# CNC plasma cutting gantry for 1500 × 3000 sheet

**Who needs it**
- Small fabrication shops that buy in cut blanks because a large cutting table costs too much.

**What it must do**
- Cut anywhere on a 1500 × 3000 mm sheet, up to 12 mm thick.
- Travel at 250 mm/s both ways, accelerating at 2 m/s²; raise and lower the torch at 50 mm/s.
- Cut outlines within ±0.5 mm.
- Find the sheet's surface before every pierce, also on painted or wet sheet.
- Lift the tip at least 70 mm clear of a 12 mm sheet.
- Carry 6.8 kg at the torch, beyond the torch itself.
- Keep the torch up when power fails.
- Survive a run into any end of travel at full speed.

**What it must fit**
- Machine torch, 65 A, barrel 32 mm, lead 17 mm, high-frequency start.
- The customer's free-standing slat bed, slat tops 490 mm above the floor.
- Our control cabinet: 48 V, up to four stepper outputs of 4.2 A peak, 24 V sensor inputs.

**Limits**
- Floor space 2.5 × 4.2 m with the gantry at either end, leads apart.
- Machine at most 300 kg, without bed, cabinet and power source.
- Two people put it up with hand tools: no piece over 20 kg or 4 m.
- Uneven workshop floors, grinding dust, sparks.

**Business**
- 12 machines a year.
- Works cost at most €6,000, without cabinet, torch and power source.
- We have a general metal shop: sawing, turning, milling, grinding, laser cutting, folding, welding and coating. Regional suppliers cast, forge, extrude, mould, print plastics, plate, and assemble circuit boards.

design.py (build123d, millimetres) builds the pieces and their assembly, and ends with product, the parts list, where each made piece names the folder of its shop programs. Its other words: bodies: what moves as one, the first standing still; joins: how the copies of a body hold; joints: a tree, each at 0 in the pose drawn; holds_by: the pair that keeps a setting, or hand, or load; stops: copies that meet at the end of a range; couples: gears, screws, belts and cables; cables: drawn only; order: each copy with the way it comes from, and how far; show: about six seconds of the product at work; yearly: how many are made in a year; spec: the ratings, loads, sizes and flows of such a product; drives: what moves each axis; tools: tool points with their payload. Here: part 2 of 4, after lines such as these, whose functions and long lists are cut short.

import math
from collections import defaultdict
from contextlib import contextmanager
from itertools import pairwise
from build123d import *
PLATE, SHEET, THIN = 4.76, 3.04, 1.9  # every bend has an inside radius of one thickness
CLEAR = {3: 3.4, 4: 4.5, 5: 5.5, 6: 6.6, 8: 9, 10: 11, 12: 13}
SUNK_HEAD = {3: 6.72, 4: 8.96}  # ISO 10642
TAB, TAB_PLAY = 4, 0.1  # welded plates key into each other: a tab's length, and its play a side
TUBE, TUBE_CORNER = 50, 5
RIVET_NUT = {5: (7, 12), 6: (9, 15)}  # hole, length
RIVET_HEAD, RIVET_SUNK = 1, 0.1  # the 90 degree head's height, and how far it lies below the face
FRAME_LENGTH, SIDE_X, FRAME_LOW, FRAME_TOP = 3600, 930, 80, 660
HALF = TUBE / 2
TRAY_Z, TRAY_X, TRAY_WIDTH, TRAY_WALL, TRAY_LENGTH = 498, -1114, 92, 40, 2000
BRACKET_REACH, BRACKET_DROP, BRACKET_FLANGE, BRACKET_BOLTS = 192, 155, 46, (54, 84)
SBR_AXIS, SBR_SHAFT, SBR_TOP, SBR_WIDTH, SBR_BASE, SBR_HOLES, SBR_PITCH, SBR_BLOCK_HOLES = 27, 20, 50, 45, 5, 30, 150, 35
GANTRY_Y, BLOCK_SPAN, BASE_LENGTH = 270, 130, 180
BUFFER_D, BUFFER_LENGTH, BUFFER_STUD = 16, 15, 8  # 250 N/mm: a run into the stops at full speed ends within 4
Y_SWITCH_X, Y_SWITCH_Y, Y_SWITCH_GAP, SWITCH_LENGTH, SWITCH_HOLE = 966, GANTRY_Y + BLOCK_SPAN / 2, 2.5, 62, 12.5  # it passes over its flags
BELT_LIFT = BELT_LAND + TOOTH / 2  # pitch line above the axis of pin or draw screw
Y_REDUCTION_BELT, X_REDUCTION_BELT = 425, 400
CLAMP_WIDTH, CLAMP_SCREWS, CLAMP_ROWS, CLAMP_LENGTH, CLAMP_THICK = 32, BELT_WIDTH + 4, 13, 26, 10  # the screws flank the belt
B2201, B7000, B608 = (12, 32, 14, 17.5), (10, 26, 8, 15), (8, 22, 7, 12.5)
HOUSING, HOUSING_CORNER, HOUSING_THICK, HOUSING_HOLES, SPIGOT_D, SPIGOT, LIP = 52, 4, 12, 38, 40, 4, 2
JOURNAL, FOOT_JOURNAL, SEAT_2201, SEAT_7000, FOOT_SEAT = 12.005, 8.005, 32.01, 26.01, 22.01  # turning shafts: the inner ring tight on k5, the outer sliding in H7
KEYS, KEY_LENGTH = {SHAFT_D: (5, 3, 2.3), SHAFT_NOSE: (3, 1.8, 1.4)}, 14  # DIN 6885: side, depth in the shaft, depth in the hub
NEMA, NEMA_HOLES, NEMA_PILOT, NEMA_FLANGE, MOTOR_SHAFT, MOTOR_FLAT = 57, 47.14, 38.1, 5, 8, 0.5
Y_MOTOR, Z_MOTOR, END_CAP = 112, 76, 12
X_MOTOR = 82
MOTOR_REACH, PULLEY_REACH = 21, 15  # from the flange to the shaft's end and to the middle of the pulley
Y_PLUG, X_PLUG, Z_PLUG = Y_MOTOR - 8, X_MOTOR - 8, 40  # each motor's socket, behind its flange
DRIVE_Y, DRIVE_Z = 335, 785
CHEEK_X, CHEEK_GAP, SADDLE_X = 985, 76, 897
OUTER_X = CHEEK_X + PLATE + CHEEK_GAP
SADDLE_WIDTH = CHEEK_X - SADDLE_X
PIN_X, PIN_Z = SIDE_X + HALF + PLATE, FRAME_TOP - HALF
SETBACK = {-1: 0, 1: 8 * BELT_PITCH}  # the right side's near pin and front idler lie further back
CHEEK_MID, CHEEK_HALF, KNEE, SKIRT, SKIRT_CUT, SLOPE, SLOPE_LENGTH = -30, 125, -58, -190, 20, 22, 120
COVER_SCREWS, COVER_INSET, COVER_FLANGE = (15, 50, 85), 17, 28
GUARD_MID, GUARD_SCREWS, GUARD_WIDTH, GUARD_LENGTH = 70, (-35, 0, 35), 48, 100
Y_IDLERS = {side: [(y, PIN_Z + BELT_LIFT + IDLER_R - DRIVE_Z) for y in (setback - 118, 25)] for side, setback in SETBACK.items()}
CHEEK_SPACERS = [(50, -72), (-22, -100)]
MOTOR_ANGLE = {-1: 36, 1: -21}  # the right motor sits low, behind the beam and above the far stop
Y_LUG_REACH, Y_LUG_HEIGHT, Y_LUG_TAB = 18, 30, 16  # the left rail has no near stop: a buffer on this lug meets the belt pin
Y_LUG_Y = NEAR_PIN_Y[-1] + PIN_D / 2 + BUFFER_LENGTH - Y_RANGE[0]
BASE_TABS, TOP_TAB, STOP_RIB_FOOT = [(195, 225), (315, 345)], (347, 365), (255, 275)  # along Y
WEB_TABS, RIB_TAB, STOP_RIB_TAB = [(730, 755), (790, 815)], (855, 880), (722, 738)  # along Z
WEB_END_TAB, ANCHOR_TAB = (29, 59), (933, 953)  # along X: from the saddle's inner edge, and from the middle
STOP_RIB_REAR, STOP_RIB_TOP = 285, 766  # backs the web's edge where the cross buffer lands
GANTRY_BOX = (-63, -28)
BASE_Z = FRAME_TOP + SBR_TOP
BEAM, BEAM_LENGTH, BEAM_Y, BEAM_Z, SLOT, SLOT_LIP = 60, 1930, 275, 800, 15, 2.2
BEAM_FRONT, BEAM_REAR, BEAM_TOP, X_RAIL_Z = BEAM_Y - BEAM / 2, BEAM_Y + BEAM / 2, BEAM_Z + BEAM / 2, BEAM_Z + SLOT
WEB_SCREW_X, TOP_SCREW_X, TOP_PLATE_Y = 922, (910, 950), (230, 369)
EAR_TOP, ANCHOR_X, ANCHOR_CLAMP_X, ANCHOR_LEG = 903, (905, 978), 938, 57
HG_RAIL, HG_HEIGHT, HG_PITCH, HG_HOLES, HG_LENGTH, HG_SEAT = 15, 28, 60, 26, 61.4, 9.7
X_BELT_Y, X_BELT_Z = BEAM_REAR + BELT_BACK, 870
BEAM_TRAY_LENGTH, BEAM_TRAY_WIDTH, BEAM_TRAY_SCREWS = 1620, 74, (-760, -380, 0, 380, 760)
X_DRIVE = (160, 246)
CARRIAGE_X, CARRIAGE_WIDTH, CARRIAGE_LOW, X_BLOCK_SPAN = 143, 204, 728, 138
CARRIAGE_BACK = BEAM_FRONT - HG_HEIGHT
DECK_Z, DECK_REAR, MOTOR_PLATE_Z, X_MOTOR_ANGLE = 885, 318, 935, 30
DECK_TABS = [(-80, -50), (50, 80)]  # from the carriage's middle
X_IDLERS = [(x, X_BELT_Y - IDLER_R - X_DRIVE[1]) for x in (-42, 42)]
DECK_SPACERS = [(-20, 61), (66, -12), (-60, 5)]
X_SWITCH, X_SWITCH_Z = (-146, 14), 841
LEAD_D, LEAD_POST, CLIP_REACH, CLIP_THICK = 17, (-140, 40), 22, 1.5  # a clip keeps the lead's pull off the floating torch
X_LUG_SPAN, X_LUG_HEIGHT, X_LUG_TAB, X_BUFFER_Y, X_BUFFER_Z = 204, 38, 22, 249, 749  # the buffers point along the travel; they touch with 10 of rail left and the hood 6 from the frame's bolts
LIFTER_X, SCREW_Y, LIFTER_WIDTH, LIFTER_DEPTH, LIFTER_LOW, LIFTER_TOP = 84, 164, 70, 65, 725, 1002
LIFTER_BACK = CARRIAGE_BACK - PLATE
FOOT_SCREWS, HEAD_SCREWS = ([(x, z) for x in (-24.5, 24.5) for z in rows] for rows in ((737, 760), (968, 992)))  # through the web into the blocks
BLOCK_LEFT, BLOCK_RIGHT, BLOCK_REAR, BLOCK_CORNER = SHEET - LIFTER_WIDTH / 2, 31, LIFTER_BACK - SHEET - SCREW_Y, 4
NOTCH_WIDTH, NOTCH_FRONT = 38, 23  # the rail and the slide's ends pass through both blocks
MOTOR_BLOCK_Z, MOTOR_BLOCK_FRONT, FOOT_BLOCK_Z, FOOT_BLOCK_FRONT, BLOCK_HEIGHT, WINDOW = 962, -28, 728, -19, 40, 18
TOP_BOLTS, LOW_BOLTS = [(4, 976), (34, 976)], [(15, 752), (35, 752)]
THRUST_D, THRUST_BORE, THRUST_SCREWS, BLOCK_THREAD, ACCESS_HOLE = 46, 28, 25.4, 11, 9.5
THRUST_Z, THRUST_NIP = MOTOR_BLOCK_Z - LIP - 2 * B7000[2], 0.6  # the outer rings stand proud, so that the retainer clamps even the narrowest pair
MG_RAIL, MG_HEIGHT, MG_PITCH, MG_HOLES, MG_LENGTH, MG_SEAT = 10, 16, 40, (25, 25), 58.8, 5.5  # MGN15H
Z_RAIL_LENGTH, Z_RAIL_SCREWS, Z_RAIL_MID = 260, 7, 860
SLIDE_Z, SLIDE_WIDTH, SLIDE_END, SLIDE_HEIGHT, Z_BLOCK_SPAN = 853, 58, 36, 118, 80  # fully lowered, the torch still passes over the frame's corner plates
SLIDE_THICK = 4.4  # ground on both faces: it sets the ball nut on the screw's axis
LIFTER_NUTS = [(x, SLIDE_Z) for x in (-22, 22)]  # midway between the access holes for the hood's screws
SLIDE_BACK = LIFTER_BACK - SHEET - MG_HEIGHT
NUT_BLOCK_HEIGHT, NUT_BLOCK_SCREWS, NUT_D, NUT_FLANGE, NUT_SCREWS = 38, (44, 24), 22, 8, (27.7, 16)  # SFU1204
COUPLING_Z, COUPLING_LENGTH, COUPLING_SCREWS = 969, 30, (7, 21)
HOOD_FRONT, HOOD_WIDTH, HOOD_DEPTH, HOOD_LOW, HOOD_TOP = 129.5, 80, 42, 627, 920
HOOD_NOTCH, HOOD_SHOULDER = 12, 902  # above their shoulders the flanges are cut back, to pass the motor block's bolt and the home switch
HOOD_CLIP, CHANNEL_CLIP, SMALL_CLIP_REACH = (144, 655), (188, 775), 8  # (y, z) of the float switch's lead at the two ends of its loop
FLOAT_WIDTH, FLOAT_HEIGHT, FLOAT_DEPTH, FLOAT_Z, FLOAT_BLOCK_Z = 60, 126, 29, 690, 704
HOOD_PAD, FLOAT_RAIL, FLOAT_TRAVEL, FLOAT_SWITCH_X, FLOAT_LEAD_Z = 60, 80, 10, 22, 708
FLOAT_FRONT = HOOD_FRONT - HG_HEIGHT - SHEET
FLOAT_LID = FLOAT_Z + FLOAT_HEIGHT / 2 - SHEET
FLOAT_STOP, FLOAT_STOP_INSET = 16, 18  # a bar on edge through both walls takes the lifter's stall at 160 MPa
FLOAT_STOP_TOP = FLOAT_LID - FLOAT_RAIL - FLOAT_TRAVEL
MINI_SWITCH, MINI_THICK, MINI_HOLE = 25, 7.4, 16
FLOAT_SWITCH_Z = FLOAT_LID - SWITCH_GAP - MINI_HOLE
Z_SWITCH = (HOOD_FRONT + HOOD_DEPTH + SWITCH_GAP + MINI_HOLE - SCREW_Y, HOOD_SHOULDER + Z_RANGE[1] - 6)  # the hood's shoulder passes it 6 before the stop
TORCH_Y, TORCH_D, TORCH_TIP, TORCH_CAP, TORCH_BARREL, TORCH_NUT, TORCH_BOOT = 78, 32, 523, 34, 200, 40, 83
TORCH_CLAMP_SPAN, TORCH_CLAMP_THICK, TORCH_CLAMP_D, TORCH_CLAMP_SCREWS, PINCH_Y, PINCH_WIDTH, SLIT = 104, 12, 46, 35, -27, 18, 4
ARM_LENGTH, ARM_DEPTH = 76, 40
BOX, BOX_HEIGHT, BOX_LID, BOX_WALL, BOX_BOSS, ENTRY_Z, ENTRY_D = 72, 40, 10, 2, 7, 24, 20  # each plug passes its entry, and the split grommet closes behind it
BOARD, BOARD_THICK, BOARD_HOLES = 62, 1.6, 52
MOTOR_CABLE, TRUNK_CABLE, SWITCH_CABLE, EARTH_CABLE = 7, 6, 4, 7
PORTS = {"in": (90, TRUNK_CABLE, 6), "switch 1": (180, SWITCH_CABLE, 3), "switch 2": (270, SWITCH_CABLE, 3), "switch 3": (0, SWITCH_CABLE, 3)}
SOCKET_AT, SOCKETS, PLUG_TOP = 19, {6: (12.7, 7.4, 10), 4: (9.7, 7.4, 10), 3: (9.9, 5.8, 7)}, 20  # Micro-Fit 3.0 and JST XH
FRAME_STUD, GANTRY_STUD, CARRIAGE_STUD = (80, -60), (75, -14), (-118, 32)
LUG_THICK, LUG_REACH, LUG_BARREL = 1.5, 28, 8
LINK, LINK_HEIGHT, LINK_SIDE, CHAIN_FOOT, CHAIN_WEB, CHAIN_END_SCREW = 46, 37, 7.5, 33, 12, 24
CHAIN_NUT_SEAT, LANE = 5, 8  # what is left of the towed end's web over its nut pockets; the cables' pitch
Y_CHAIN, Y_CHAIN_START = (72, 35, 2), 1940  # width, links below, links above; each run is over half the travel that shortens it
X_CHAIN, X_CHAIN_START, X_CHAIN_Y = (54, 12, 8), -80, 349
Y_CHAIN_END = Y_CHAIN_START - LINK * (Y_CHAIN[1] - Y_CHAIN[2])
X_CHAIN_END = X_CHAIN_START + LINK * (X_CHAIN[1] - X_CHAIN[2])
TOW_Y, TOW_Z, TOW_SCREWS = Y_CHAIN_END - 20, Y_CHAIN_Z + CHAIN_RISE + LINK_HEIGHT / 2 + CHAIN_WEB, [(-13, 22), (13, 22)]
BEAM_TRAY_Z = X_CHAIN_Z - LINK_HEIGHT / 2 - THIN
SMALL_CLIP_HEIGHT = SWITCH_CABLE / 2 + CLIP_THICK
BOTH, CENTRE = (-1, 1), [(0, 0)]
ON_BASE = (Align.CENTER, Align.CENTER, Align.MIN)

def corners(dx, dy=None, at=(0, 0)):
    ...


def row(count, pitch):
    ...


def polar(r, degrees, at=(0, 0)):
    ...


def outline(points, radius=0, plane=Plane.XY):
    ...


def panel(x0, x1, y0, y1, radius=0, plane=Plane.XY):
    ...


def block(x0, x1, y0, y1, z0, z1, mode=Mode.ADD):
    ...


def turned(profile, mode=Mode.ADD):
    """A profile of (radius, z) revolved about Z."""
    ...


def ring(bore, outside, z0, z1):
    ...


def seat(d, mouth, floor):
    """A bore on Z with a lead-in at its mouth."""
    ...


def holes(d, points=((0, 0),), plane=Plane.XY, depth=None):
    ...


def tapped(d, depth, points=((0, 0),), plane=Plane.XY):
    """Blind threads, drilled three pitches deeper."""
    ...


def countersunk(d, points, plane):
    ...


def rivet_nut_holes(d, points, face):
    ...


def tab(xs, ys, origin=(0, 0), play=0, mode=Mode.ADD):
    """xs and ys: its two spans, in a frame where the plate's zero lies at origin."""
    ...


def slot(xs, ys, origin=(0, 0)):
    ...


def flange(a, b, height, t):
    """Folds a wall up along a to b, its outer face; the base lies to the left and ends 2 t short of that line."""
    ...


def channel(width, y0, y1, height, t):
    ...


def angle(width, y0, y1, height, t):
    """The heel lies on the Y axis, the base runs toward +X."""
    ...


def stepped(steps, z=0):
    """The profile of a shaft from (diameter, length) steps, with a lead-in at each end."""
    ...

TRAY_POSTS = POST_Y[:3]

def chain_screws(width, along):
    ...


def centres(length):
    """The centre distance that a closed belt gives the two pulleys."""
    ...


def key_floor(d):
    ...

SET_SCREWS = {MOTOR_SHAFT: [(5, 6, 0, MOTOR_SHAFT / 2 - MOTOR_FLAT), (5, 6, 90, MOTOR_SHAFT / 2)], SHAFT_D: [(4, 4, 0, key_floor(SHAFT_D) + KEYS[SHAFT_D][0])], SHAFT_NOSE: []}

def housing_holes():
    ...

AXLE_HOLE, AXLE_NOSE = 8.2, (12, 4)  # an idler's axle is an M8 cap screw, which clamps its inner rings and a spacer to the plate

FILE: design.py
SPACER_D, SPACER_THREAD, DECK_GAP = 15, 14, MOTOR_PLATE_Z - DECK_Z - PLATE
PILOT_HOLE, PILOT = 10, (9.97, 4)  # the spacers' ends dowel the two plates of each drive together in reamed holes
CHEEK_SPACER, DECK_SPACER = (stepped([PILOT, (SPACER_D, gap), PILOT], -PILOT[1]) for gap in (CHEEK_GAP, DECK_GAP))
PLAIN_SPACER = stepped([(SPACER_D, DECK_GAP)])


def make_cheek_spacer(profile=CHEEK_SPACER):
    with BuildPart() as p:
        turned(profile)
        for _, z in (profile[0], profile[-1]):
            tapped(6, SPACER_THREAD, plane=Plane.XY.offset(z))
    return p.part


def make_deck_spacer():
    return make_cheek_spacer(DECK_SPACER)


def make_lead_post():
    return make_cheek_spacer(PLAIN_SPACER)


# ---- Motors: NEMA 23 face on z = 0, shaft toward +Z, socket toward +X
def motor_section(z):
    with BuildSketch(Plane.XY.offset(z)) as s:
        Rectangle(NEMA, NEMA)
        with Locations(*corners(NEMA)):
            RectangleRounded(19, 19, 4.5, mode=Mode.SUBTRACT)
    return s.sketch


def motor_flange():
    extrude(panel(-NEMA / 2, NEMA / 2, -NEMA / 2, NEMA / 2, 4), -NEMA_FLANGE)
    Cylinder(NEMA_PILOT / 2, 1.6, align=ON_BASE)
    holes(5.2, corners(NEMA_HOLES))
    holes(MOTOR_SHAFT + 0.06, depth=NEMA_FLANGE)


def motor_socket(behind):
    return Plane((NEMA / 2, 0, -behind), (0, 1, 0), (1, 0, 0)).location


def stator(length, plug, flanged=True):
    with BuildPart() as p:
        extrude(motor_section(-length), length - NEMA_FLANGE)
        add(motor_socket(plug) * board_socket(4))
        turned([(0, -NEMA_FLANGE), (15.3, -NEMA_FLANGE), (15.3, 5 - length), (0, 5 - length)], Mode.SUBTRACT)
        if flanged:
            motor_flange()
    return p.part


def rotor(length):
    with BuildPart() as p:
        turned(stepped([(30, length - NEMA_FLANGE - 5.2), (MOTOR_SHAFT, NEMA_FLANGE + 0.1 + MOTOR_REACH)], 5.1 - length))
        block(MOTOR_SHAFT / 2 - MOTOR_FLAT, 9, -9, 9, 5, MOTOR_REACH, Mode.SUBTRACT)
    return p.part


def make_long_motor():
    return stator(Y_MOTOR, Y_PLUG)


def make_long_motor_rotor():
    return rotor(Y_MOTOR)


def make_cross_motor():
    return stator(X_MOTOR, X_PLUG)


def make_cross_motor_rotor():
    return rotor(X_MOTOR)


def make_lifter_motor():
    return stator(Z_MOTOR - END_CAP, Z_PLUG, flanged=False)


def make_lifter_motor_flange():
    with BuildPart() as p:
        motor_flange()
    return p.part


def make_lifter_motor_cap():
    with BuildPart() as p:
        extrude(motor_section(-Z_MOTOR), END_CAP)
        chamfer(p.edges().group_by(Axis.Z)[0], 1)
        holes(5.5, corners(30), Plane.XY.offset(-Z_MOTOR), 1)
    return p.part


def make_lifter_motor_rotor():
    return rotor(Z_MOTOR - END_CAP)


# ---- End carriages
def on_slope(way, along, inset=0):
    """A place on the cheek's front (-1) or rear (1) slope."""
    y, z = polar(inset, 180 + SLOPE, polar(along, 90 + SLOPE, (CHEEK_HALF, KNEE)))
    return CHEEK_MID + way * y, z


CHEEK_FRONT, CHEEK_REAR = CHEEK_MID - CHEEK_HALF, CHEEK_MID + CHEEK_HALF
CHEEK_TOP = on_slope(-1, SLOPE_LENGTH)[1]
CHEEK_SKIRT = [on_slope(-1, SLOPE_LENGTH), on_slope(-1, 0), (CHEEK_FRONT, SKIRT + SKIRT_CUT), (CHEEK_FRONT + SKIRT_CUT, SKIRT),
               (CHEEK_REAR - SKIRT_CUT, SKIRT), (CHEEK_REAR, SKIRT + SKIRT_CUT)]
COVER_HOLES = [on_slope(-1, s, COVER_INSET) for s in COVER_SCREWS]
GUARD_HOLES = [on_slope(1, GUARD_MID + s, COVER_INSET) for s in GUARD_SCREWS]
TOW_HOLES = [(TOW_Y + y - DRIVE_Y, TOW_Z + z - DRIVE_Z) for y, z in TOW_SCREWS]
WEB_Y, CHEEK_TAB = (BEAM_FRONT - PLATE, BEAM_FRONT), (SADDLE_WIDTH, SADDLE_WIDTH + TAB)
Y_MOTOR_AT = {side: polar(centres(Y_REDUCTION_BELT), degrees) for side, degrees in MOTOR_ANGLE.items()}
X_MOTOR_AT = polar(centres(X_REDUCTION_BELT), X_MOTOR_ANGLE)
BLOCK_HOLES = [spot for y in row(2, BLOCK_SPAN) for spot in corners(SBR_BLOCK_HOLES, at=(SIDE_X - SADDLE_X, y))]


def motor_slots(at, degrees):
    """NEMA 23 face, slotted to tension the closed belt."""
    with BuildSketch() as s:
        with Locations(at):
            SlotCenterToCenter(3, NEMA_PILOT + 0.3, rotation=degrees)
        with Locations(*corners(NEMA_HOLES, at=at)):
            SlotCenterToCenter(3, CLEAR[5], rotation=degrees)
    extrude(s.sketch, PLATE, mode=Mode.SUBTRACT)


def inner_cheek(side, crest):
    shaft = (DRIVE_Y, DRIVE_Z)
    with BuildPart() as p:
        extrude(outline(CHEEK_SKIRT + crest, 4), PLATE)
        housing_holes()
        motor_slots(Y_MOTOR_AT[side], MOTOR_ANGLE[side])
        holes(CLEAR[6], COVER_HOLES)
        holes(PILOT_HOLE, CHEEK_SPACERS)
        holes(AXLE_HOLE, Y_IDLERS[side])
        for span in BASE_TABS:
            slot(span, (BASE_Z, BASE_Z + PLATE), shaft)
        for span in WEB_TABS:
            slot(WEB_Y, span, shaft)
        if side < 0:
            slot(TOP_TAB, (BEAM_TOP, BEAM_TOP + PLATE), shaft)
            slot((Y_LUG_Y, Y_LUG_Y + PLATE), row(2, Y_LUG_TAB), (DRIVE_Y, DRIVE_Z - PIN_Z))
            holes(CLEAR[8], [GANTRY_STUD])
        else:
            slot(TOP_TAB, (BEAM_TOP, EAR_TOP), shaft)
            slot(WEB_Y, RIB_TAB, shaft)
            extrude(panel(CHEEK_FRONT - 5, CHEEK_FRONT + SETBACK[side], SKIRT - 5, PIN_Z - DRIVE_Z + 15, 4), PLATE, mode=Mode.SUBTRACT)  # clears the pin
            holes(CLEAR[8], [(X_BELT_Y + BELT_LIFT - DRIVE_Y, X_BELT_Z - DRIVE_Z)])
    return p.part


def make_left_cheek():
    y, z = Y_MOTOR_AT[-1]
    return inner_cheek(-1, [on_slope(1, 0), (y + 42, z - 40), (y + 42, z + 34), (y - 36, z + 34), (0, CHEEK_TOP)])


def make_right_cheek():
    y, z = Y_MOTOR_AT[1]
    front, top = BEAM_FRONT - PLATE - DRIVE_Y - 5, EAR_TOP - DRIVE_Z
    return inner_cheek(1, [(CHEEK_REAR, z - 60), (y + 33, z - 33), (y + 33, z + 33), on_slope(1, 58), on_slope(1, SLOPE_LENGTH), (0, CHEEK_TOP), (0, top), (front, top), (front, CHEEK_TOP)])


def make_outer_cheek():
    with BuildPart() as p:
        extrude(outline(CHEEK_SKIRT + [on_slope(1, 0), on_slope(1, SLOPE_LENGTH)], 4), PLATE)
        housing_holes()
        holes(CLEAR[6], COVER_HOLES + GUARD_HOLES)
        holes(PILOT_HOLE, CHEEK_SPACERS)
        holes(5, TOW_HOLES)
        holes(3, corners(BOARD_HOLES, at=GANTRY_BOX))
    return p.part


def make_saddle_base():
    with BuildPart() as p:
        extrude(panel(0, SADDLE_WIDTH, -BASE_LENGTH / 2, BASE_LENGTH / 2, 2), PLATE)
        for span in BASE_TABS:
            tab(CHEEK_TAB, span, (0, GANTRY_Y))
        slot(WEB_END_TAB, WEB_Y, (0, GANTRY_Y))
        slot((0, PLATE), STOP_RIB_FOOT, (0, GANTRY_Y))
        holes(CLEAR[6], BLOCK_HOLES)
        holes(SWITCH_HOLE, [(Y_SWITCH_X - SADDLE_X, Y_SWITCH_Y - GANTRY_Y)])
    return p.part


def make_saddle_web():
    with BuildPart() as p:
        extrude(panel(0, SADDLE_WIDTH, BASE_Z + PLATE - BEAM_Z, BEAM / 2), PLATE)
        for span in WEB_TABS:
            tab(CHEEK_TAB, span, (0, BEAM_Z))
        tab(WEB_END_TAB, (BASE_Z + PLATE - TAB, BEAM_TOP + TAB), (0, BEAM_Z))
        slot((0, PLATE), STOP_RIB_TAB, (0, BEAM_Z))
        holes(CLEAR[6], [(WEB_SCREW_X - SADDLE_X, way * SLOT) for way in BOTH])
    return p.part


def make_saddle_top():
    with BuildPart() as p:
        extrude(panel(0, SADDLE_WIDTH, *(y - GANTRY_Y for y in TOP_PLATE_Y), 2), PLATE)
        tab(CHEEK_TAB, TOP_TAB, (0, GANTRY_Y))
        slot(WEB_END_TAB, WEB_Y, (0, GANTRY_Y))
        slot(ANCHOR_TAB, (BEAM_REAR - PLATE, BEAM_REAR), (SADDLE_X, GANTRY_Y))
        holes(CLEAR[6], [(x - SADDLE_X, BEAM_Y - GANTRY_Y + way * SLOT) for x in TOP_SCREW_X for way in BOTH])
        holes(13, BLOCK_HOLES[4:])  # the driver reaches the rear block's screws through these
    return p.part


def make_saddle_rib():
    height = EAR_TOP - BEAM_TOP - PLATE
    with BuildPart() as p:
        extrude(outline([(0, 0), (SADDLE_WIDTH, 0), (SADDLE_WIDTH, height), (SADDLE_WIDTH - 5, height), (0, 5)]), PLATE)
        tab(CHEEK_TAB, RIB_TAB, (0, BEAM_TOP + PLATE))
    return p.part


def make_stop_rib():
    corner = (BEAM_FRONT, BASE_Z + PLATE)
    length, height = STOP_RIB_REAR - corner[0], STOP_RIB_TOP - corner[1]
    with BuildPart() as p:
        extrude(outline([(0, 0), (length, 0), (BUFFER_D, height), (0, height)]), PLATE)
        tab((BEAM_FRONT - PLATE, BEAM_FRONT), STOP_RIB_TAB, corner)
        tab(STOP_RIB_FOOT, (corner[1] - TAB, corner[1]), corner)
    return p.part


def buffer_lug(height, key, buffer, reach):
    """It stands on x = 0; buffer: how far out its thread lies."""
    with BuildPart() as p:
        extrude(outline([(0, -height / 2), (reach, -BUFFER_D / 2 - 1), (reach, BUFFER_D / 2 + 1), (0, height / 2)]), PLATE)
        tab((-TAB, 0), row(2, key))
        holes(5, [(buffer, 0)])
    return p.part


def make_long_buffer_lug():
    return buffer_lug(Y_LUG_HEIGHT, Y_LUG_TAB, Y_LUG_REACH / 2, Y_LUG_REACH)


def make_cross_buffer_lug():
    return buffer_lug(X_LUG_HEIGHT, X_LUG_TAB, X_BUFFER_Y - CARRIAGE_BACK, X_BUFFER_Y - CARRIAGE_BACK + BUFFER_D / 2 + 1)


def make_anchor_angle():
    with BuildPart() as p:
        angle(ANCHOR_X[1] - ANCHOR_X[0], BEAM_TOP + PLATE - X_BELT_Z, 28, ANCHOR_LEG, PLATE)
        tab([ANCHOR_X[1] - x for x in ANCHOR_TAB], (-TAB, 0), (0, X_BELT_Z - BEAM_TOP - PLATE))
        holes(CLEAR[4], corners(CLAMP_ROWS, CLAMP_SCREWS, (ANCHOR_X[1] - ANCHOR_CLAMP_X, 0)))
    return p.part


def make_front_cover():
    with BuildPart() as p:
        channel(CHEEK_GAP, 0, SLOPE_LENGTH, COVER_FLANGE, SHEET)
        for way in BOTH:
            rivet_nut_holes(6, [(s, way * COVER_INSET) for s in COVER_SCREWS], Plane((way * CHEEK_GAP / 2, 0, 0), (0, 1, 0), (way, 0, 0)))
    return p.part


def make_rear_guard():
    with BuildPart() as p:
        angle(GUARD_WIDTH, -GUARD_LENGTH / 2, GUARD_LENGTH / 2, COVER_FLANGE, SHEET)
        rivet_nut_holes(6, [(COVER_INSET, s) for s in GUARD_SCREWS], Plane.ZY)
    return p.part


def make_tow_bracket():
    middle = -TRAY_X - OUTER_X - PLATE
    with BuildPart() as p:
        angle(middle + Y_CHAIN[0] / 2, -55, 25, 33, SHEET)
        holes(CLEAR[5], TOW_SCREWS, Plane.YZ)
        holes(CLEAR[4], [(middle + x, TOW_Y - Y_CHAIN_END - y) for y, x in chain_screws(Y_CHAIN[0], CHAIN_END_SCREW)])
    return p.part


# ---- Cross beam
def make_cross_beam():
    half = [(4.1, 0), (4.1, SLOT_LIP), (8.25, SLOT_LIP), (8.25, 5), (4.25, 9)]
    tee = half + [(-w, depth) for w, depth in half[::-1]]
    with BuildPart() as p:
        with BuildSketch(Plane.YZ):
            RectangleRounded(BEAM, BEAM, 2)
            RectangleRounded(BEAM - 23, BEAM - 23, 2, mode=Mode.SUBTRACT)
            for way in BOTH:
                with PolarLocations(0, 4):
                    Polygon(*[(BEAM / 2 - depth, way * SLOT + w) for w, depth in tee], align=None, mode=Mode.SUBTRACT)
        extrude(amount=BEAM_LENGTH / 2, both=True)
    return p.part


def slot_nut(d):
    half = [(3.9, 1.6), (3.9, 0), (7.5, 0), (7.5, -2.6), (5.5, -4.6)]
    with BuildPart() as p:
        extrude(outline(half + [(-y, z) for y, z in half[::-1]], plane=Plane.YZ), 8, both=True)
        holes(d)
    return p.part


def make_rail_slot_nut():
    return slot_nut(4)


def make_beam_slot_nut():
    return slot_nut(6)


def make_beam_tray():
    with BuildPart() as p:
        angle(BEAM_TRAY_WIDTH, -BEAM_TRAY_LENGTH / 2, BEAM_TRAY_LENGTH / 2, X_RAIL_Z + 10 - BEAM_TRAY_Z, THIN)
        holes(CLEAR[6], [(x, X_RAIL_Z - BEAM_TRAY_Z) for x in BEAM_TRAY_SCREWS], Plane.YZ)
        holes(CLEAR[4], [(X_CHAIN_Y - BEAM_REAR + y, x - X_CHAIN_START) for x, y in chain_screws(X_CHAIN[0], CHAIN_FOOT)])
    return p.part


def cable_chain(width, below, above):
    turns, pins = [0] * below + [45, 90, 135] + [180] * above, [(0, 0)]
    for degrees in turns:
        pins.append(polar(LINK, degrees, pins[-1]))
    links = [Location(pin, degrees) for pin, degrees in zip(pins, turns)]
    inside, r = width / 2 - LINK_SIDE, LINK_HEIGHT / 2
    with BuildSketch() as inner_plates, Locations(*links), Locations((LINK / 2, 0)):
        SlotCenterToCenter(LINK, LINK_HEIGHT - 1)
    with BuildSketch() as plate:
        Circle(r)
        Rectangle(LINK - 12, LINK_HEIGHT, align=(Align.MIN, Align.CENTER))
        Circle(6, mode=Mode.SUBTRACT)
        with Locations((LINK, 0)):
            Circle(r + 1, mode=Mode.SUBTRACT)
    with BuildSketch() as outer_plates, Locations(*links):
        add(plate.sketch)
        Circle(5)
    with BuildSketch() as bars, Locations(*links), Locations((LINK / 2, r - 4.5), (LINK / 2, 4.5 - r)):
        Rectangle(20, 3)
    with BuildPart() as p:
        extrude(bars.sketch, inside, both=True)
        block(-CHAIN_FOOT - 10, 0, -r, 3 - r, -inside - 2, inside + 2)
        holes(CLEAR[4], chain_screws(width, -CHAIN_FOOT), Plane.XZ)
        for way in BOTH:
            extrude(Pos(0, 0, way * inside) * inner_plates.sketch, way * 4, clean=False)
            extrude(Pos(0, 0, way * (inside + 4)) * outer_plates.sketch, way * (LINK_SIDE - 4), clean=False)
    return p.part


def make_long_chain():
    return cable_chain(*Y_CHAIN)


def make_cross_chain():
    return cable_chain(*X_CHAIN)


def chain_end(width):
    r, half = LINK_HEIGHT / 2, width / 2 + 0.25
    with BuildPart() as p:
        extrude(outline([(15, r + CHAIN_WEB), (-35, r + CHAIN_WEB), (-35, 10), (-10, -12), (15, -12)]), half + 2, both=True)
        block(-40, 20, -r, r + 0.3, -half, half, Mode.SUBTRACT)
        holes(CLEAR[4], chain_screws(width, -CHAIN_END_SCREW), Plane.XZ)
        with BuildSketch(Plane.XZ), Locations(*chain_screws(width, -CHAIN_END_SCREW)):
            RegularPolygon(FLATS[4] / 2, 6, major_radius=False)  # a snug pocket keeps each nut
        extrude(amount=CHAIN_NUT_SEAT - r - CHAIN_WEB, mode=Mode.SUBTRACT)
    return p.part


def make_long_chain_end():
    return chain_end(Y_CHAIN[0])


def make_cross_chain_end():
    return chain_end(X_CHAIN[0])


# ---- Cross carriage
X_BLOCK_HOLES = [spot for x in row(2, X_BLOCK_SPAN) for spot in corners(HG_HOLES, at=(x, 0))]
X_TOW_HOLES = [(X_CHAIN_END + x - X_DRIVE[0], X_CHAIN_Y + y - X_DRIVE[1]) for x, y in chain_screws(X_CHAIN[0], -CHAIN_END_SCREW)]


def make_carriage_plate():
    edge, ear, ear_top = CARRIAGE_WIDTH / 2, X_LUG_SPAN / 2 + 7, X_BUFFER_Z + X_LUG_HEIGHT / 2 - X_RAIL_Z
    half = [(ear, CARRIAGE_LOW - X_RAIL_Z), (ear, ear_top), (edge, ear_top + 10), (edge, DECK_Z + PLATE - X_RAIL_Z)]
    with BuildPart() as p:
        extrude(outline(half + [(-x, y) for x, y in half[::-1]], 3), PLATE)
        for way, span in zip(BOTH, DECK_TABS):
            slot(span, (DECK_Z, DECK_Z + PLATE), (0, X_RAIL_Z))
            slot((way * X_LUG_SPAN / 2, way * (X_LUG_SPAN / 2 - PLATE)), row(2, X_LUG_TAB), (0, X_RAIL_Z - X_BUFFER_Z))
        countersunk(4, X_BLOCK_HOLES, Plane.XY.offset(PLATE))  # HGH15CA
        holes(CLEAR[5], [(LIFTER_X - CARRIAGE_X + x, z - X_RAIL_Z) for x, z in LIFTER_NUTS + FOOT_SCREWS])
        holes(CLEAR[3], [(LIFTER_X - CARRIAGE_X, Z_RAIL_MID - X_RAIL_Z + z) for z in row(Z_RAIL_SCREWS, MG_PITCH)[:4]])  # room for the tips of the lifter rail's screws
    return p.part


def deck_spacer_holes():
    """Two locate, the third is free."""
    holes(PILOT_HOLE, DECK_SPACERS[1:])
    holes(PILOT_HOLE + 0.4, DECK_SPACERS[:1])


def make_carriage_deck():
    left, right = (CARRIAGE_X - X_DRIVE[0] + way * (CARRIAGE_WIDTH / 2 - 3) for way in BOTH)
    front, rear, (x, y) = CARRIAGE_BACK - X_DRIVE[1], DECK_REAR - X_DRIVE[1], X_SWITCH
    with BuildPart() as p:
        extrude(outline([(left, front), (right, front), (right, rear), (left + 50, rear), (x + 10, y + 36), (x - 13, y + 36), (x - 13, y - 12)]), PLATE)
        for span in DECK_TABS:
            tab(span, (front - TAB, front), (X_DRIVE[0] - CARRIAGE_X, 0))
        housing_holes()
        holes(AXLE_HOLE, X_IDLERS)
        deck_spacer_holes()
        holes(CLEAR[6], [LEAD_POST])
        holes(CLEAR[8], [CARRIAGE_STUD])
        holes(SWITCH_HOLE, [X_SWITCH])
    return p.part


def make_motor_plate():
    x, y = X_MOTOR_AT
    tow, rear = X_CHAIN_END - X_DRIVE[0], X_CHAIN_Y + X_CHAIN[0] / 2 + 2 - X_DRIVE[1]
    with BuildPart() as p:
        extrude(outline([(-71, 20), (-71, -2), (-30, -28), (78, -28), (x + 34, y - 34), (x + 34, y + 34), (tow + 15, y + 34), (tow + 15, rear), (tow - 35, rear), (tow - 35, y + 10)], 4), PLATE)
        housing_holes()
        motor_slots(X_MOTOR_AT, X_MOTOR_ANGLE)
        deck_spacer_holes()
        holes(CLEAR[4], X_TOW_HOLES)
    return p.part


def p_clip(cable, reach, height, width, screw):
    """Its screw is at the origin; the cable runs along Y at (-reach, height)."""
    with BuildPart() as p:
        with BuildSketch(Plane.XZ):
            add(panel(-reach, screw + 1, 0, CLIP_THICK))
            with Locations((-reach, height)):
                Circle(cable / 2 + CLIP_THICK)
                Circle(cable / 2, mode=Mode.SUBTRACT)
        extrude(amount=width / 2, both=True)
        holes(CLEAR[screw])
    return p.part


def make_lead_clip():
    return p_clip(LEAD_D, CLIP_REACH, -LEAD_D / 2, 13, 6)


def make_cable_clip():
    return p_clip(SWITCH_CABLE, SMALL_CLIP_REACH, SMALL_CLIP_HEIGHT, 8, 3)


def make_home_switch():
    with BuildPart() as p:
        turned(stepped([(10.5, 6), (12, SWITCH_LENGTH - 10), (9, 4)]))
    return p.part


# ---- Lifter
SLIDE_HOLES = [spot for z in row(2, Z_BLOCK_SPAN) for spot in corners(*MG_HOLES, (0, z))]
THRUST_STEPS, THRUST_LIP_BORE = [(THRUST_D, MOTOR_BLOCK_Z - THRUST_Z - THRUST_NIP), (THRUST_BORE - 0.05, LIP)], 21
THRUST_SEAT = 2 * B7000[2] - THRUST_NIP
FOOT_BEARING_Z, FOOT_RELIEF = FOOT_BLOCK_Z + BLOCK_HEIGHT - B608[2], (18, B608[2] + 2)
FOOT_SEAT_DEPTH = B608[2] + 1  # the foot bearing floats, so that only the thrust pair locates the screw
LIFTER_BOX_Y = LIFTER_BACK + ARM_LENGTH / 2


def make_lifter_channel():
    depth, clip = LIFTER_BACK - SCREW_Y, (CHANNEL_CLIP[0] + SMALL_CLIP_REACH - SCREW_Y, CHANNEL_CLIP[1])
    with BuildPart() as p:
        channel(LIFTER_WIDTH, 0, LIFTER_TOP - LIFTER_LOW, LIFTER_DEPTH, SHEET)
        rivet_nut_holes(5, [(z - LIFTER_LOW, x) for x, z in LIFTER_NUTS], Plane.YX)
        holes(CLEAR[5], [(x, z - LIFTER_LOW) for x, z in FOOT_SCREWS + HEAD_SCREWS])
        holes(3, [(0, Z_RAIL_MID - LIFTER_LOW + z) for z in row(Z_RAIL_SCREWS, MG_PITCH)])  # MGN15 rail
        holes(ACCESS_HOLE, corners(*NUT_BLOCK_SCREWS, (0, SLIDE_Z - LIFTER_LOW)))  # the hood's screws go in through these
        holes(CLEAR[6], [(z - LIFTER_LOW, depth - y) for y, z in TOP_BOLTS + LOW_BOLTS], Plane.YZ.offset(-LIFTER_WIDTH / 2), 2 * SHEET)
        holes(3, [(z - LIFTER_LOW, depth - y) for y, z in (Z_SWITCH, clip)], Plane.YZ.offset(LIFTER_WIDTH / 2), 2 * SHEET)
    return p.part


def make_box_arm():
    with BuildPart() as p:
        channel(LIFTER_WIDTH, -ARM_LENGTH / 2, ARM_LENGTH / 2, ARM_DEPTH, SHEET)
        holes(3, corners(BOARD_HOLES))
    return p.part


def block_outline(front):
    return panel(BLOCK_LEFT, BLOCK_RIGHT, front, BLOCK_REAR, BLOCK_CORNER)


def screw_block(front, low, side_bolts, web_screws):
    """What the ball screw's two bearing blocks share."""
    extrude(block_outline(front), BLOCK_HEIGHT)
    block(-NOTCH_WIDTH / 2, NOTCH_WIDTH / 2, NOTCH_FRONT, BLOCK_REAR, 0, BLOCK_HEIGHT, Mode.SUBTRACT)
    blind, through = ([(y, z - low)] for y, z in side_bolts)
    tapped(6, BLOCK_THREAD, blind, Plane.YZ.offset(BLOCK_LEFT))
    holes(6, through, Plane.YZ.offset(BLOCK_LEFT), -BLOCK_LEFT)
    tapped(5, BLOCK_THREAD, [(x, z - low) for x, z in web_screws], Plane.XZ.offset(-BLOCK_REAR))


PILOT_SEAT = (NEMA_PILOT + 0.1, 2)


def make_motor_block():
    with BuildPart() as p:
        screw_block(MOTOR_BLOCK_FRONT, MOTOR_BLOCK_Z, TOP_BOLTS, HEAD_SCREWS)
        seat(THRUST_BORE, 0, BLOCK_HEIGHT)
        seat(PILOT_SEAT[0], BLOCK_HEIGHT, BLOCK_HEIGHT - PILOT_SEAT[1])  # NEMA 23 pilot
        block(-WINDOW / 2, WINDOW / 2, MOTOR_BLOCK_FRONT, 0, 0, BLOCK_HEIGHT, Mode.SUBTRACT)  # open to the coupling's screws
        tapped(4, BLOCK_THREAD, corners(NEMA_HOLES), Plane.XY.offset(BLOCK_HEIGHT))
        tapped(3, BLOCK_THREAD, corners(THRUST_SCREWS))
    return p.part


def make_foot_block():
    with BuildPart() as p:
        screw_block(FOOT_BLOCK_FRONT, FOOT_BLOCK_Z, LOW_BOLTS, FOOT_SCREWS)
        holes(FOOT_RELIEF[0], plane=Plane.XY.offset(BLOCK_HEIGHT), depth=FOOT_RELIEF[1])
        seat(FOOT_SEAT, BLOCK_HEIGHT, BLOCK_HEIGHT - FOOT_SEAT_DEPTH)  # bearing 608
    return p.part


def make_thrust_housing():
    with BuildPart() as p:
        turned(stepped(THRUST_STEPS))
        holes(THRUST_LIP_BORE)
        seat(SEAT_7000, 0, THRUST_SEAT)  # two bearings 7000
        holes(CLEAR[3], corners(THRUST_SCREWS))
    return p.part


def disc(bore, screw, spots):
    """The screws' heads lie flush in the face that meets a stop pad."""
    with BuildPart() as p:
        Cylinder(THRUST_D / 2, PLATE, align=ON_BASE)
        holes(bore)
        countersunk(screw, spots, Plane.XY.offset(PLATE))
    return p.part


def make_bearing_retainer():
    return disc(THRUST_LIP_BORE, 3, corners(THRUST_SCREWS))


def make_stop_disc():
    return disc(14, 4, corners(*NUT_SCREWS))


def make_ball_screw():
    with BuildPart() as p:
        turned(stepped([(FOOT_JOURNAL, B608[2]), (12, THRUST_Z - FOOT_BEARING_Z - B608[2]), (B7000[0], COUPLING_Z - THRUST_Z), (MOTOR_SHAFT, 11)]))
        block(MOTOR_SHAFT / 2 - MOTOR_FLAT, 9, -9, 9, COUPLING_Z - FOOT_BEARING_Z + 2, COUPLING_Z, Mode.SUBTRACT)
    return p.part


def make_ball_nut():
    with BuildPart() as p:
        with BuildSketch():
            Circle(21)
            Rectangle(42, 28, mode=Mode.INTERSECT)
        extrude(amount=-NUT_FLANGE)
        Cylinder(NUT_D / 2 - 0.02, 27, align=ON_BASE)
        holes(12.06)
        holes(CLEAR[4], corners(*NUT_SCREWS), Plane.XY.offset(-NUT_FLANGE), NUT_FLANGE)
    return p.part


LOCK_NUT = 8.5


def make_lock_nut():
    with BuildPart() as p:
        Cylinder(7, LOCK_NUT - 5, align=ON_BASE)
        extrude(hexagon(16, LOCK_NUT - 5), 5)
        holes(B7000[0])
    return p.part


def make_coupling():
    with BuildPart() as p:
        turned(stepped([(25, 11), (22, COUPLING_LENGTH - 22), (25, 11)]))
        holes(MOTOR_SHAFT)
        holes(5, [(0, z) for z in COUPLING_SCREWS], Plane.YZ.offset(13), 13)
    return p.part


def make_slide_plate():
    with BuildPart() as p:
        for width, height in ((SLIDE_END, SLIDE_HEIGHT), (SLIDE_WIDTH, NUT_BLOCK_HEIGHT + 2)):
            extrude(panel(-width / 2, width / 2, -height / 2, height / 2, 2), SLIDE_THICK)
        countersunk(3, SLIDE_HOLES, Plane.XY.offset(SLIDE_THICK))  # MGN15H
        holes(CLEAR[5], corners(*NUT_BLOCK_SCREWS))
    return p.part


def make_hood_pad():
    with BuildPart() as p:
        extrude(panel(-SLIDE_WIDTH / 2, SLIDE_WIDTH / 2, -HOOD_PAD / 2, HOOD_PAD / 2, 2), PLATE)
        holes(5, corners(*NUT_BLOCK_SCREWS))
    return p.part

def make_nut_block():
    with BuildPart() as p:
        extrude(panel(-SLIDE_WIDTH / 2, SLIDE_WIDTH / 2, HOOD_FRONT + SHEET + PLATE - SCREW_Y, SLIDE_BACK - SLIDE_THICK - SCREW_Y, 2), NUT_BLOCK_HEIGHT)
        seat(NUT_D, 0, NUT_BLOCK_HEIGHT)  # SFU1204 nut
        tapped(4, BLOCK_THREAD, corners(*NUT_SCREWS))
        holes(CLEAR[5], corners(*NUT_BLOCK_SCREWS, (0, NUT_BLOCK_HEIGHT / 2)), Plane.XZ)
    return p.part


def make_lifter_hood():
    with BuildPart() as p:
        channel(HOOD_WIDTH, 0, HOOD_TOP - HOOD_LOW, HOOD_DEPTH, SHEET)
        block(-HOOD_WIDTH / 2, HOOD_WIDTH / 2, HOOD_SHOULDER - HOOD_LOW, HOOD_TOP - HOOD_LOW, HOOD_DEPTH - HOOD_NOTCH, HOOD_DEPTH, Mode.SUBTRACT)
        holes(CLEAR[4], [(0, FLOAT_LID - FLOAT_RAIL / 2 - HOOD_LOW + z) for z in row(2, HG_PITCH)])  # HGR15 rail
        holes(3, [(-FLOAT_SWITCH_X, FLOAT_SWITCH_Z - HOOD_LOW)])
        holes(3, [(HOOD_CLIP[1] - HOOD_LOW, HOOD_CLIP[0] + SMALL_CLIP_REACH - HOOD_FRONT)], Plane.YZ.offset(-HOOD_WIDTH / 2), 2 * SHEET)
    return p.part


def make_float_box():
    x, y, edge = FLOAT_WIDTH / 2, FLOAT_HEIGHT / 2, 2 * SHEET
    lid, floor, wall = x - edge - 1.5, 15, y - edge - 1.5
    stop, lead = FLOAT_STOP_TOP - FLOAT_Z, FLOAT_LEAD_Z - FLOAT_Z
    with BuildPart() as p:
        half = [(floor, edge - y), (x - edge, -wall), (x - edge, wall), (lid, y - edge)]
        extrude(outline(half + [(-u, v) for u, v in half[::-1]]), SHEET)
        flange((x, -wall), (x, wall), FLOAT_DEPTH, SHEET)
        flange((-x, wall), (-x, -wall), FLOAT_DEPTH, SHEET)
        flange((lid, y), (-lid, y), FLOAT_DEPTH, SHEET)
        block(-x, x, y - SHEET, y, edge + 3, FLOAT_DEPTH)  # the lid widens to cover the switch
        flange((-floor, -y), (floor, -y), FLOAT_DEPTH, SHEET)  # keeps spatter off the rail
        block(-x, x, stop - FLOAT_STOP, stop + 2 * TAB_PLAY, FLOAT_STOP_INSET - TAB_PLAY, FLOAT_STOP_INSET + PLATE + TAB_PLAY, Mode.SUBTRACT)
        block(-x, 0, lead - FLOAT_TRAVEL - 4, lead + 10, FLOAT_DEPTH - 6, FLOAT_DEPTH, Mode.SUBTRACT)  # the switch's lead leaves here
        holes(CLEAR[4], corners(HG_HOLES, at=(0, FLOAT_BLOCK_Z - FLOAT_Z)))  # HGH15CA
        holes(CLEAR[4], corners(TORCH_CLAMP_SCREWS, TORCH_CLAMP_SPAN))
    return p.part


def make_float_stop():
    with BuildPart() as p:
        block(-FLOAT_WIDTH / 2, FLOAT_WIDTH / 2, -FLOAT_STOP, 0, 0, PLATE)
    return p.part


def torch_clamp_outline():
    with BuildSketch() as s:
        Circle(TORCH_CLAMP_D / 2)
        split(bisect_by=Plane.XZ)
        add(panel(-TORCH_CLAMP_D / 2, TORCH_CLAMP_D / 2, 0, FLOAT_FRONT - TORCH_Y))
        add(panel(-PINCH_WIDTH / 2, PINCH_WIDTH / 2, PINCH_Y - 5.5, 0))
        fillet(s.vertices().group_by(Axis.Y)[1], 4.5)
    return s.sketch


def make_torch_clamp():
    with BuildPart() as p:
        extrude(torch_clamp_outline(), TORCH_CLAMP_THICK / 2, both=True)
        seat(TORCH_D, TORCH_CLAMP_THICK / 2, -TORCH_CLAMP_THICK / 2)  # machine torch barrel
        block(-SLIT / 2, SLIT / 2, -TORCH_CLAMP_D, 0, -TORCH_CLAMP_THICK, TORCH_CLAMP_THICK, Mode.SUBTRACT)
        holes(CLEAR[4], [(PINCH_Y, 0)], Plane.YZ)
        tapped(4, 10, [(x, 0) for x in row(2, TORCH_CLAMP_SCREWS)], Plane.XZ.offset(TORCH_Y - FLOAT_FRONT))
    return p.part


def make_mini_switch():
    """Senses toward +X; its screw is at the origin."""
    with BuildPart() as p:
        extrude(panel(MINI_HOLE - MINI_SWITCH, MINI_HOLE, -4, 4, 1), MINI_THICK)
        holes(CLEAR[3])
    return p.part


# ---- Torch, all parts but the plug from the nozzle's tip; the air passes from the lead to the orifice
BARREL_TOP = TORCH_CAP + TORCH_BARREL
BOOT_TOP = BARREL_TOP + TORCH_NUT + TORCH_BOOT


def make_torch_nozzle():
    with BuildPart() as p:
        turned([(0.65, 0), (3, 0), (7, 6), (7, 22), (5, 22), (5, 8), (0.65, 2)])
    return p.part


def make_torch_shield():
    with BuildPart() as p:
        turned([(7, 6), (11, 6), (14, 12), (15, TORCH_CAP), (11, TORCH_CAP), (11, 22), (7, 22)])
    return p.part


def make_torch_barrel():
    with BuildPart() as p:
        turned([(0, 8), (3, 8), (3, 22), (11, 22), (11, TORCH_CAP), (TORCH_D / 2 - 1, TORCH_CAP), (TORCH_D / 2, TORCH_CAP + 2), (TORCH_D / 2, BARREL_TOP),
                (12, BARREL_TOP), (12, BARREL_TOP + TORCH_NUT), (4.5, BARREL_TOP + TORCH_NUT), (4.5, 26), (0, 26)])
        holes(1, [polar(3.8, degrees) for degrees in range(0, 360, 90)], Plane.XY.offset(24), 3)
    return p.part


def make_torch_nut():
    with BuildPart() as p:
        turned([(12, BARREL_TOP), *((r, BARREL_TOP + z) for r, z in ((16, 0), (16, 10), (18.5, 13), (18.5, 31), (15, TORCH_NUT), (12, TORCH_NUT)))])
    return p.part


def make_torch_boot():
    low = BARREL_TOP + TORCH_NUT
    ribs = [(17 - k * 0.6 - dip, low + 13 * k + z) for k in range(6) for dip, z in ((0, 0), (0.3, 10), (1.5, 11.5))]
    with BuildPart() as p:
        turned([(4.5, low), *ribs, (13, low + 78), (12, BOOT_TOP), (4.5, BOOT_TOP)])
    return p.part


def make_torch_plug():
    with BuildPart() as p:
        turned(stepped([(24, 40), (36, 55), (46, 22), (30, 8)]))
        block(-2, 2, 14, 17, 117, 125)
        holes(6)
    return p.part


# ---- Junction box
def port(name, radius, z):
    """A place on a port's line in the box, with Z pointing out through the wall."""
    return Rot(0, 0, PORTS[name][0]) * Plane((radius, 0, z), x_dir=(0, 1, 0), z_dir=(1, 0, 0)).location


def socket_place(name):
    return Rot(0, 0, PORTS[name][0]) * Location((SOCKET_AT, 0, 0), (0, 0, 90))


def make_junction_box():
    inside = BOX / 2 - BOX_WALL
    with BuildPart() as p:
        extrude(panel(-BOX / 2, BOX / 2, -BOX / 2, BOX / 2, 5), BOX_HEIGHT)
        extrude(panel(-inside, inside, -inside, inside, 3, Plane.XY.offset(BOX_WALL)), BOX_HEIGHT, mode=Mode.SUBTRACT)
        with Locations(*corners(BOARD_HOLES)):
            Cylinder(3.5, BOX_BOSS, align=ON_BASE)
        holes(CLEAR[3], corners(BOARD_HOLES))
        for name in PORTS:
            holes(ENTRY_D, plane=Plane(port(name, BOX / 2, ENTRY_Z)), depth=2 * BOX_WALL)
    return p.part


def make_junction_lid():
    inside = BOX / 2 - BOX_WALL
    with BuildPart() as p:
        extrude(panel(-BOX / 2, BOX / 2, -BOX / 2, BOX / 2, 5), BOX_LID)
        fillet(p.edges().group_by(Axis.Z)[-1], 2)
        extrude(panel(-inside, inside, -inside, inside, 3), -3)
        extrude(panel(1.5 - inside, inside - 1.5, 1.5 - inside, inside - 1.5, 1.5, Plane.XY.offset(-3)), BOX_LID + 3 - BOX_WALL, mode=Mode.SUBTRACT)
    return p.part


def grommet(cable):
    r, hole = cable / 2, ENTRY_D / 2
    with BuildPart() as p:
        turned([(r, -BOX_WALL - 1.5), (hole - 0.2, -BOX_WALL - 1.5), (hole + 0.6, -BOX_WALL), (hole, -BOX_WALL), (hole, 0), (hole + 2.5, 0), (hole + 2.5, 1.5),
                (hole - 1, 1.5), (hole - 2, 3), (r, 3)])
    return p.part


def make_medium_grommet():
    return grommet(TRUNK_CABLE)


def make_small_grommet():
    return grommet(SWITCH_CABLE)


def make_blind_grommet():
    return grommet(0)


def make_distribution_board():
    with BuildPart() as p:
        Box(BOARD, BOARD, BOARD_THICK, align=ON_BASE)
        holes(3.2, corners(BOARD_HOLES))
    return p.part


def keyed_nose(poles, gap, mode):
    length, width, height = SOCKETS[poles]
    x, y = length / 2 - 1 - gap, width / 2 - 0.8 - gap
    extrude(outline([(-x, -y), (x, -y), (x, y - 1.5), (x - 1.5, y), (-x, y)], plane=Plane.XY.offset(2)), height - 2, mode=mode)


def board_socket(poles):
    with BuildPart() as p:
        Box(*SOCKETS[poles], align=ON_BASE)
        keyed_nose(poles, 0, Mode.SUBTRACT)
    return p.part


def cable_plug(poles):
    length, width, height = SOCKETS[poles]
    with BuildPart() as p:
        block(-length / 2, length / 2, -width / 2, width / 2, height, PLUG_TOP)
        keyed_nose(poles, 0.05, Mode.ADD)
    return p.part


def make_trunk_socket():
    return board_socket(6)


def make_trunk_plug():
    return cable_plug(6)


def make_motor_plug():
    return cable_plug(4)


def make_signal_socket():
    return board_socket(3)


def make_signal_plug():
    return cable_plug(3)


# ---- Screws and nuts
FLATS = {3: 5.5, 4: 7, 5: 8, 6: 10, 8: 13, 10: 15, 12: 18}
NUT_HEIGHT = {4: 3.2, 5: 4.7, 8: 6.8, 12: 10.8}
WASHER = {8: (8.4, 16, 1.6), 12: (13, 24, 2.5)}


def hexagon(flats, z=0):
    with BuildSketch(Plane.XY.offset(z)) as s:
        RegularPolygon(flats / 2, 6, major_radius=False)
    return s.sketch


def shank(d, length):
    return [(0, -length), (0.38 * d, -length), (d / 2, 0.12 * d - length)]


def key_socket(flats, top, depth):
    extrude(hexagon(flats, top), -depth, mode=Mode.SUBTRACT)


def make_cap_screw(d, length):
    head, key = {3: (5.5, 2.5), 4: (7, 3), 5: (8.5, 4), 6: (10, 5), 8: (13, 6), 10: (16, 8)}[d]
    with BuildPart() as p:
        turned(shank(d, length) + [(d / 2, 0), (head / 2, 0), (head / 2, 0.9 * d), (head / 2 - 0.08 * d, d), (0, d)])
        key_socket(key, d, 0.55 * d)
    return p.part


def make_button_screw(d, length):
    with BuildPart() as p:
        turned(shank(d, length) + [(d / 2, 0), (0.95 * d, 0), (0.95 * d, 0.08 * d), (0.86 * d, 0.22 * d), (0.4 * d, 0.55 * d), (0, 0.55 * d)])
        key_socket(0.6 * d, 0.55 * d, 0.35 * d)
    return p.part


def make_sunk_screw(d, length):
    with BuildPart() as p:
        turned(shank(d, length) + [(d / 2, (d - SUNK_HEAD[d]) / 2), (SUNK_HEAD[d] / 2, 0), (0, 0)])
        key_socket(0.5 * (d + 1), 0, 0.44 * d)
    return p.part


def make_set_screw(d, length):
    with BuildPart() as p:
        turned(shank(d, length) + [(d / 2, 0), (0, 0)])
        key_socket(d / 2, 0, 2.3)
    return p.part


def make_hex_bolt(d, length):
    with BuildPart() as p:
        turned(shank(d, length) + [(d / 2, 0), (0, 0)])
        extrude(hexagon(FLATS[d]), 2 * d / 3)
    return p.part


def make_flange_bolt(d, length):
    with BuildPart() as p:
        turned(shank(d, length) + [(d / 2, 0), (1.1 * d, 0), (1.1 * d, 1.5), (0.7 * d, 3), (0, 3)])
        extrude(hexagon(FLATS[d]), 0.9 * d)
    return p.part


def make_flange_nut(d):
    with BuildPart() as p:
        turned([(0, 0), (1.1 * d, 0), (1.1 * d, 1.5), (0.7 * d, 3), (0, 3)])
        extrude(hexagon(FLATS[d]), d)
        holes(d)
    return p.part


def make_nut(d, height=None):
    with BuildPart() as p:
        height, flat, corner = height or NUT_HEIGHT[d], FLATS[d] / 2 - 0.1, 0.58 * FLATS[d]
        turned([(d / 2, 0), (flat, 0), (corner, 0.1 * d), (corner, height - 0.1 * d), (flat, height), (d / 2, height)])
        extrude(hexagon(FLATS[d]), height, mode=Mode.INTERSECT)
    return p.part


def make_nylock_nut(d):
    top, r = {4: 5, 5: 6.2, 8: 9.2}[d], FLATS[d] / 2
    with BuildPart() as p:
        add(make_nut(d))
        turned([(d / 2, NUT_HEIGHT[d]), (0.94 * r, NUT_HEIGHT[d]), (0.8 * r, top), (d / 2, top)])
    return p.part


def make_washer(d):
    with BuildPart() as p:
        ring(*WASHER[d][:2], 0, WASHER[d][2])
    return p.part


def make_rivet_nut(d):
    """The sheet's face is z = 0; the bulge that setting raises behind the sheet is left out"""
    hole, length = RIVET_NUT[d]
    with BuildPart() as p:
        turned([(d / 2, -length), (hole / 2, -length), (hole / 2, -RIVET_SUNK - RIVET_HEAD), (hole / 2 + RIVET_HEAD, -RIVET_SUNK), (d / 2, -RIVET_SUNK)])
        holes(d + 0.8, depth=d)
    return p.part


def make_thin_nut(d):
    return make_nut(d, d / 2)


# ---- Where each copy stands, what it moves with, and the order of assembly
# Set screws, and screws in tapped metal and rivet nuts, go in with medium threadlocker.
RIGHT, LEFT, REAR, FRONT, UP, DOWN = (1, 0, 0), (-1, 0, 0), (0, 1, 0), (0, -1, 0), (0, 0, 1), (0, 0, -1)
SIDE_NAME = {-1: "left", 1: "right"}
places, bodies, benches = defaultdict(list), defaultdict(list), [[]]
joins, hinges, couples = [], [], []


def at(point, z=UP, x=None):
    return Plane(point, x_dir=x or (REAR if abs(z[0]) > 0.5 else RIGHT), z_dir=z).location


def back(way):
    return tuple(-v for v in way)


def copies(piece, body, spots):
    names = [f"{piece}-{len(places[piece]) + k + 1}" for k in range(len(spots))]
    places[piece] += spots
    bodies[body] += names
    return names


def step(names, way, travel=40):
    benches[-1].append({"put": names, "in_place": way} if isinstance(way, str) else {"put": names, "from": [round(v, 4) for v in way], "travel": travel})
    return names


def put(piece, body, spots, way, travel=40):
    return step(copies(piece, body, spots), way, travel)


def fasten(piece, body, points, way, travel=None):
    """Screws or nuts that bear at these points and come from that way."""
    length = piece.rpartition("x")[2]
    return put(piece, body, [at(point, tuple(way)) for point in points], way, travel or (int(length) + 2 if length.isdigit() else 24))


def on(place, spots, z=0):
    return [(place * Pos(*spot, z)).position for spot in spots]


@contextmanager
def bench(name, way, travel):
    """What is put inside is built aside, and then brought in as one."""
    benches.append([])
    yield
    steps = benches.pop()
    benches[-1].append({"group": name, "steps": steps})
    step(["@" + name], way, travel)


def screws_and_nuts(piece, body, points, way, grip, travel=None):
    fasten(piece, body, points, way, travel)
    fasten("Nylock nut " + piece.split()[-1].partition("x")[0], body, [Vector(point) - Vector(way) * grip for point in points], back(way), 10)


def sleeves(points, way, piece="Crush sleeve"):
    """points: on the tube's centre line."""
    fasten(piece, "frame", points, way, 2 * TUBE)


def rivet_nuts(d, body, host, points, way):
    joins.extend([name, host, "crimp"] for name in fasten(f"Rivet nut M{d}", body, points, way, 20))  # upset behind the sheet by the setting tool


def through_bolts(points, way, grip, length=75):
    """Tightened to 40 N m: 20 kN through the sleeve and the wall that it stands on, at 165 MPa."""
    fasten(f"Flange bolt M10x{length}", "frame", points, way)
    fasten("Flange nut M10", "frame", [Vector(point) - Vector(way) * grip for point in points], back(way))


def spins(body, carrier, place):
    hinges.append({"name": body, "type": "hinge", "on": carrier, "moves": body, "at": list(place.position), "axis": [abs(round(v)) for v in place.z_axis.direction]})


def bearing(kind, place, way, housing, shaft):
    """housing and shaft: the body, and the copy that the ring is pressed to, if it is; the balls of the 608 and the 7000 are left out"""
    rings = [copies(f"{kind} bearing {which}", body, [place])[0] for which, (body, _) in (("outer", housing), ("inner", shaft))]
    joins.extend([name, mate, "press"] for name, (_, mate) in zip(rings, (housing, shaft)) if mate)
    return step(rings, way)


def set_pulley(piece, body, place, bore, way):
    if bore in KEYS:
        put(f"Key {KEYS[bore][0]}", body, [place * at((key_floor(bore), 0, 0), RIGHT)], tuple(place.x_axis.direction), 5)
    wheel, = put(piece, body, [place], way, 70)
    for d, length, degrees, tip in SET_SCREWS[bore]:
        screw = place * Rot(Z=degrees) * at((tip + length, 0, 0), RIGHT)
        put(f"Set screw M{d}x{length}", body, [screw], tuple(screw.z_axis.direction), 50)
    return wheel


def home_switch(body, face, plate):
    """face: where it senses; plate: the level of the underside of the plate that holds it."""
    x, y, _ = face
    put("Home switch", body, [Pos(*face)], DOWN, 30)
    put("Thin nut M12", body, [at((x, y, plate), DOWN)], DOWN, 50)
    put("Thin nut M12", body, [Pos(x, y, plate + PLATE)], UP, 20)


# By body: the face that the stud stands on, the plate's thickness, and the degrees at which its lugs point
EARTH_STUDS = {
    "frame": (at((-SIDE_X - HALF, TRAY_POSTS[-1] - BRACKET_FLANGE / 2, TRAY_Z), REAR, LEFT) * Pos(*FRAME_STUD, SHEET), SHEET, (60, -20)),
    "gantry": (at((-CHEEK_X, DRIVE_Y, DRIVE_Z), RIGHT) * Pos(*GANTRY_STUD), PLATE, (0, 40)),
    "carriage": (Pos(*X_DRIVE, DECK_Z + PLATE) * Pos(*CARRIAGE_STUD), PLATE, (90,)),
}
LUGS = {body: [face * Location((0, 0, NUT_HEIGHT[8] + k * LUG_THICK), degrees) for k, degrees in enumerate(turns)] for body, (face, _, turns) in EARTH_STUDS.items()}


def earth_stud(body):
    """Its own nut clamps it to bare steel; the lugs lie between that and a lock nut."""
    face, thick, _ = EARTH_STUDS[body]
    out = tuple(face.z_axis.direction)
    put("Hex bolt M8x30", body, [face * at((0, 0, -thick), DOWN)], back(out), 32)
    put("Nut M8", body, [face], out, 30)
    for lug in LUGS[body]:
        put("Earth lug", body, [lug], out, 25)
    put("Nylock nut M8", body, [LUGS[body][-1] * Pos(Z=LUG_THICK)], out, 25)
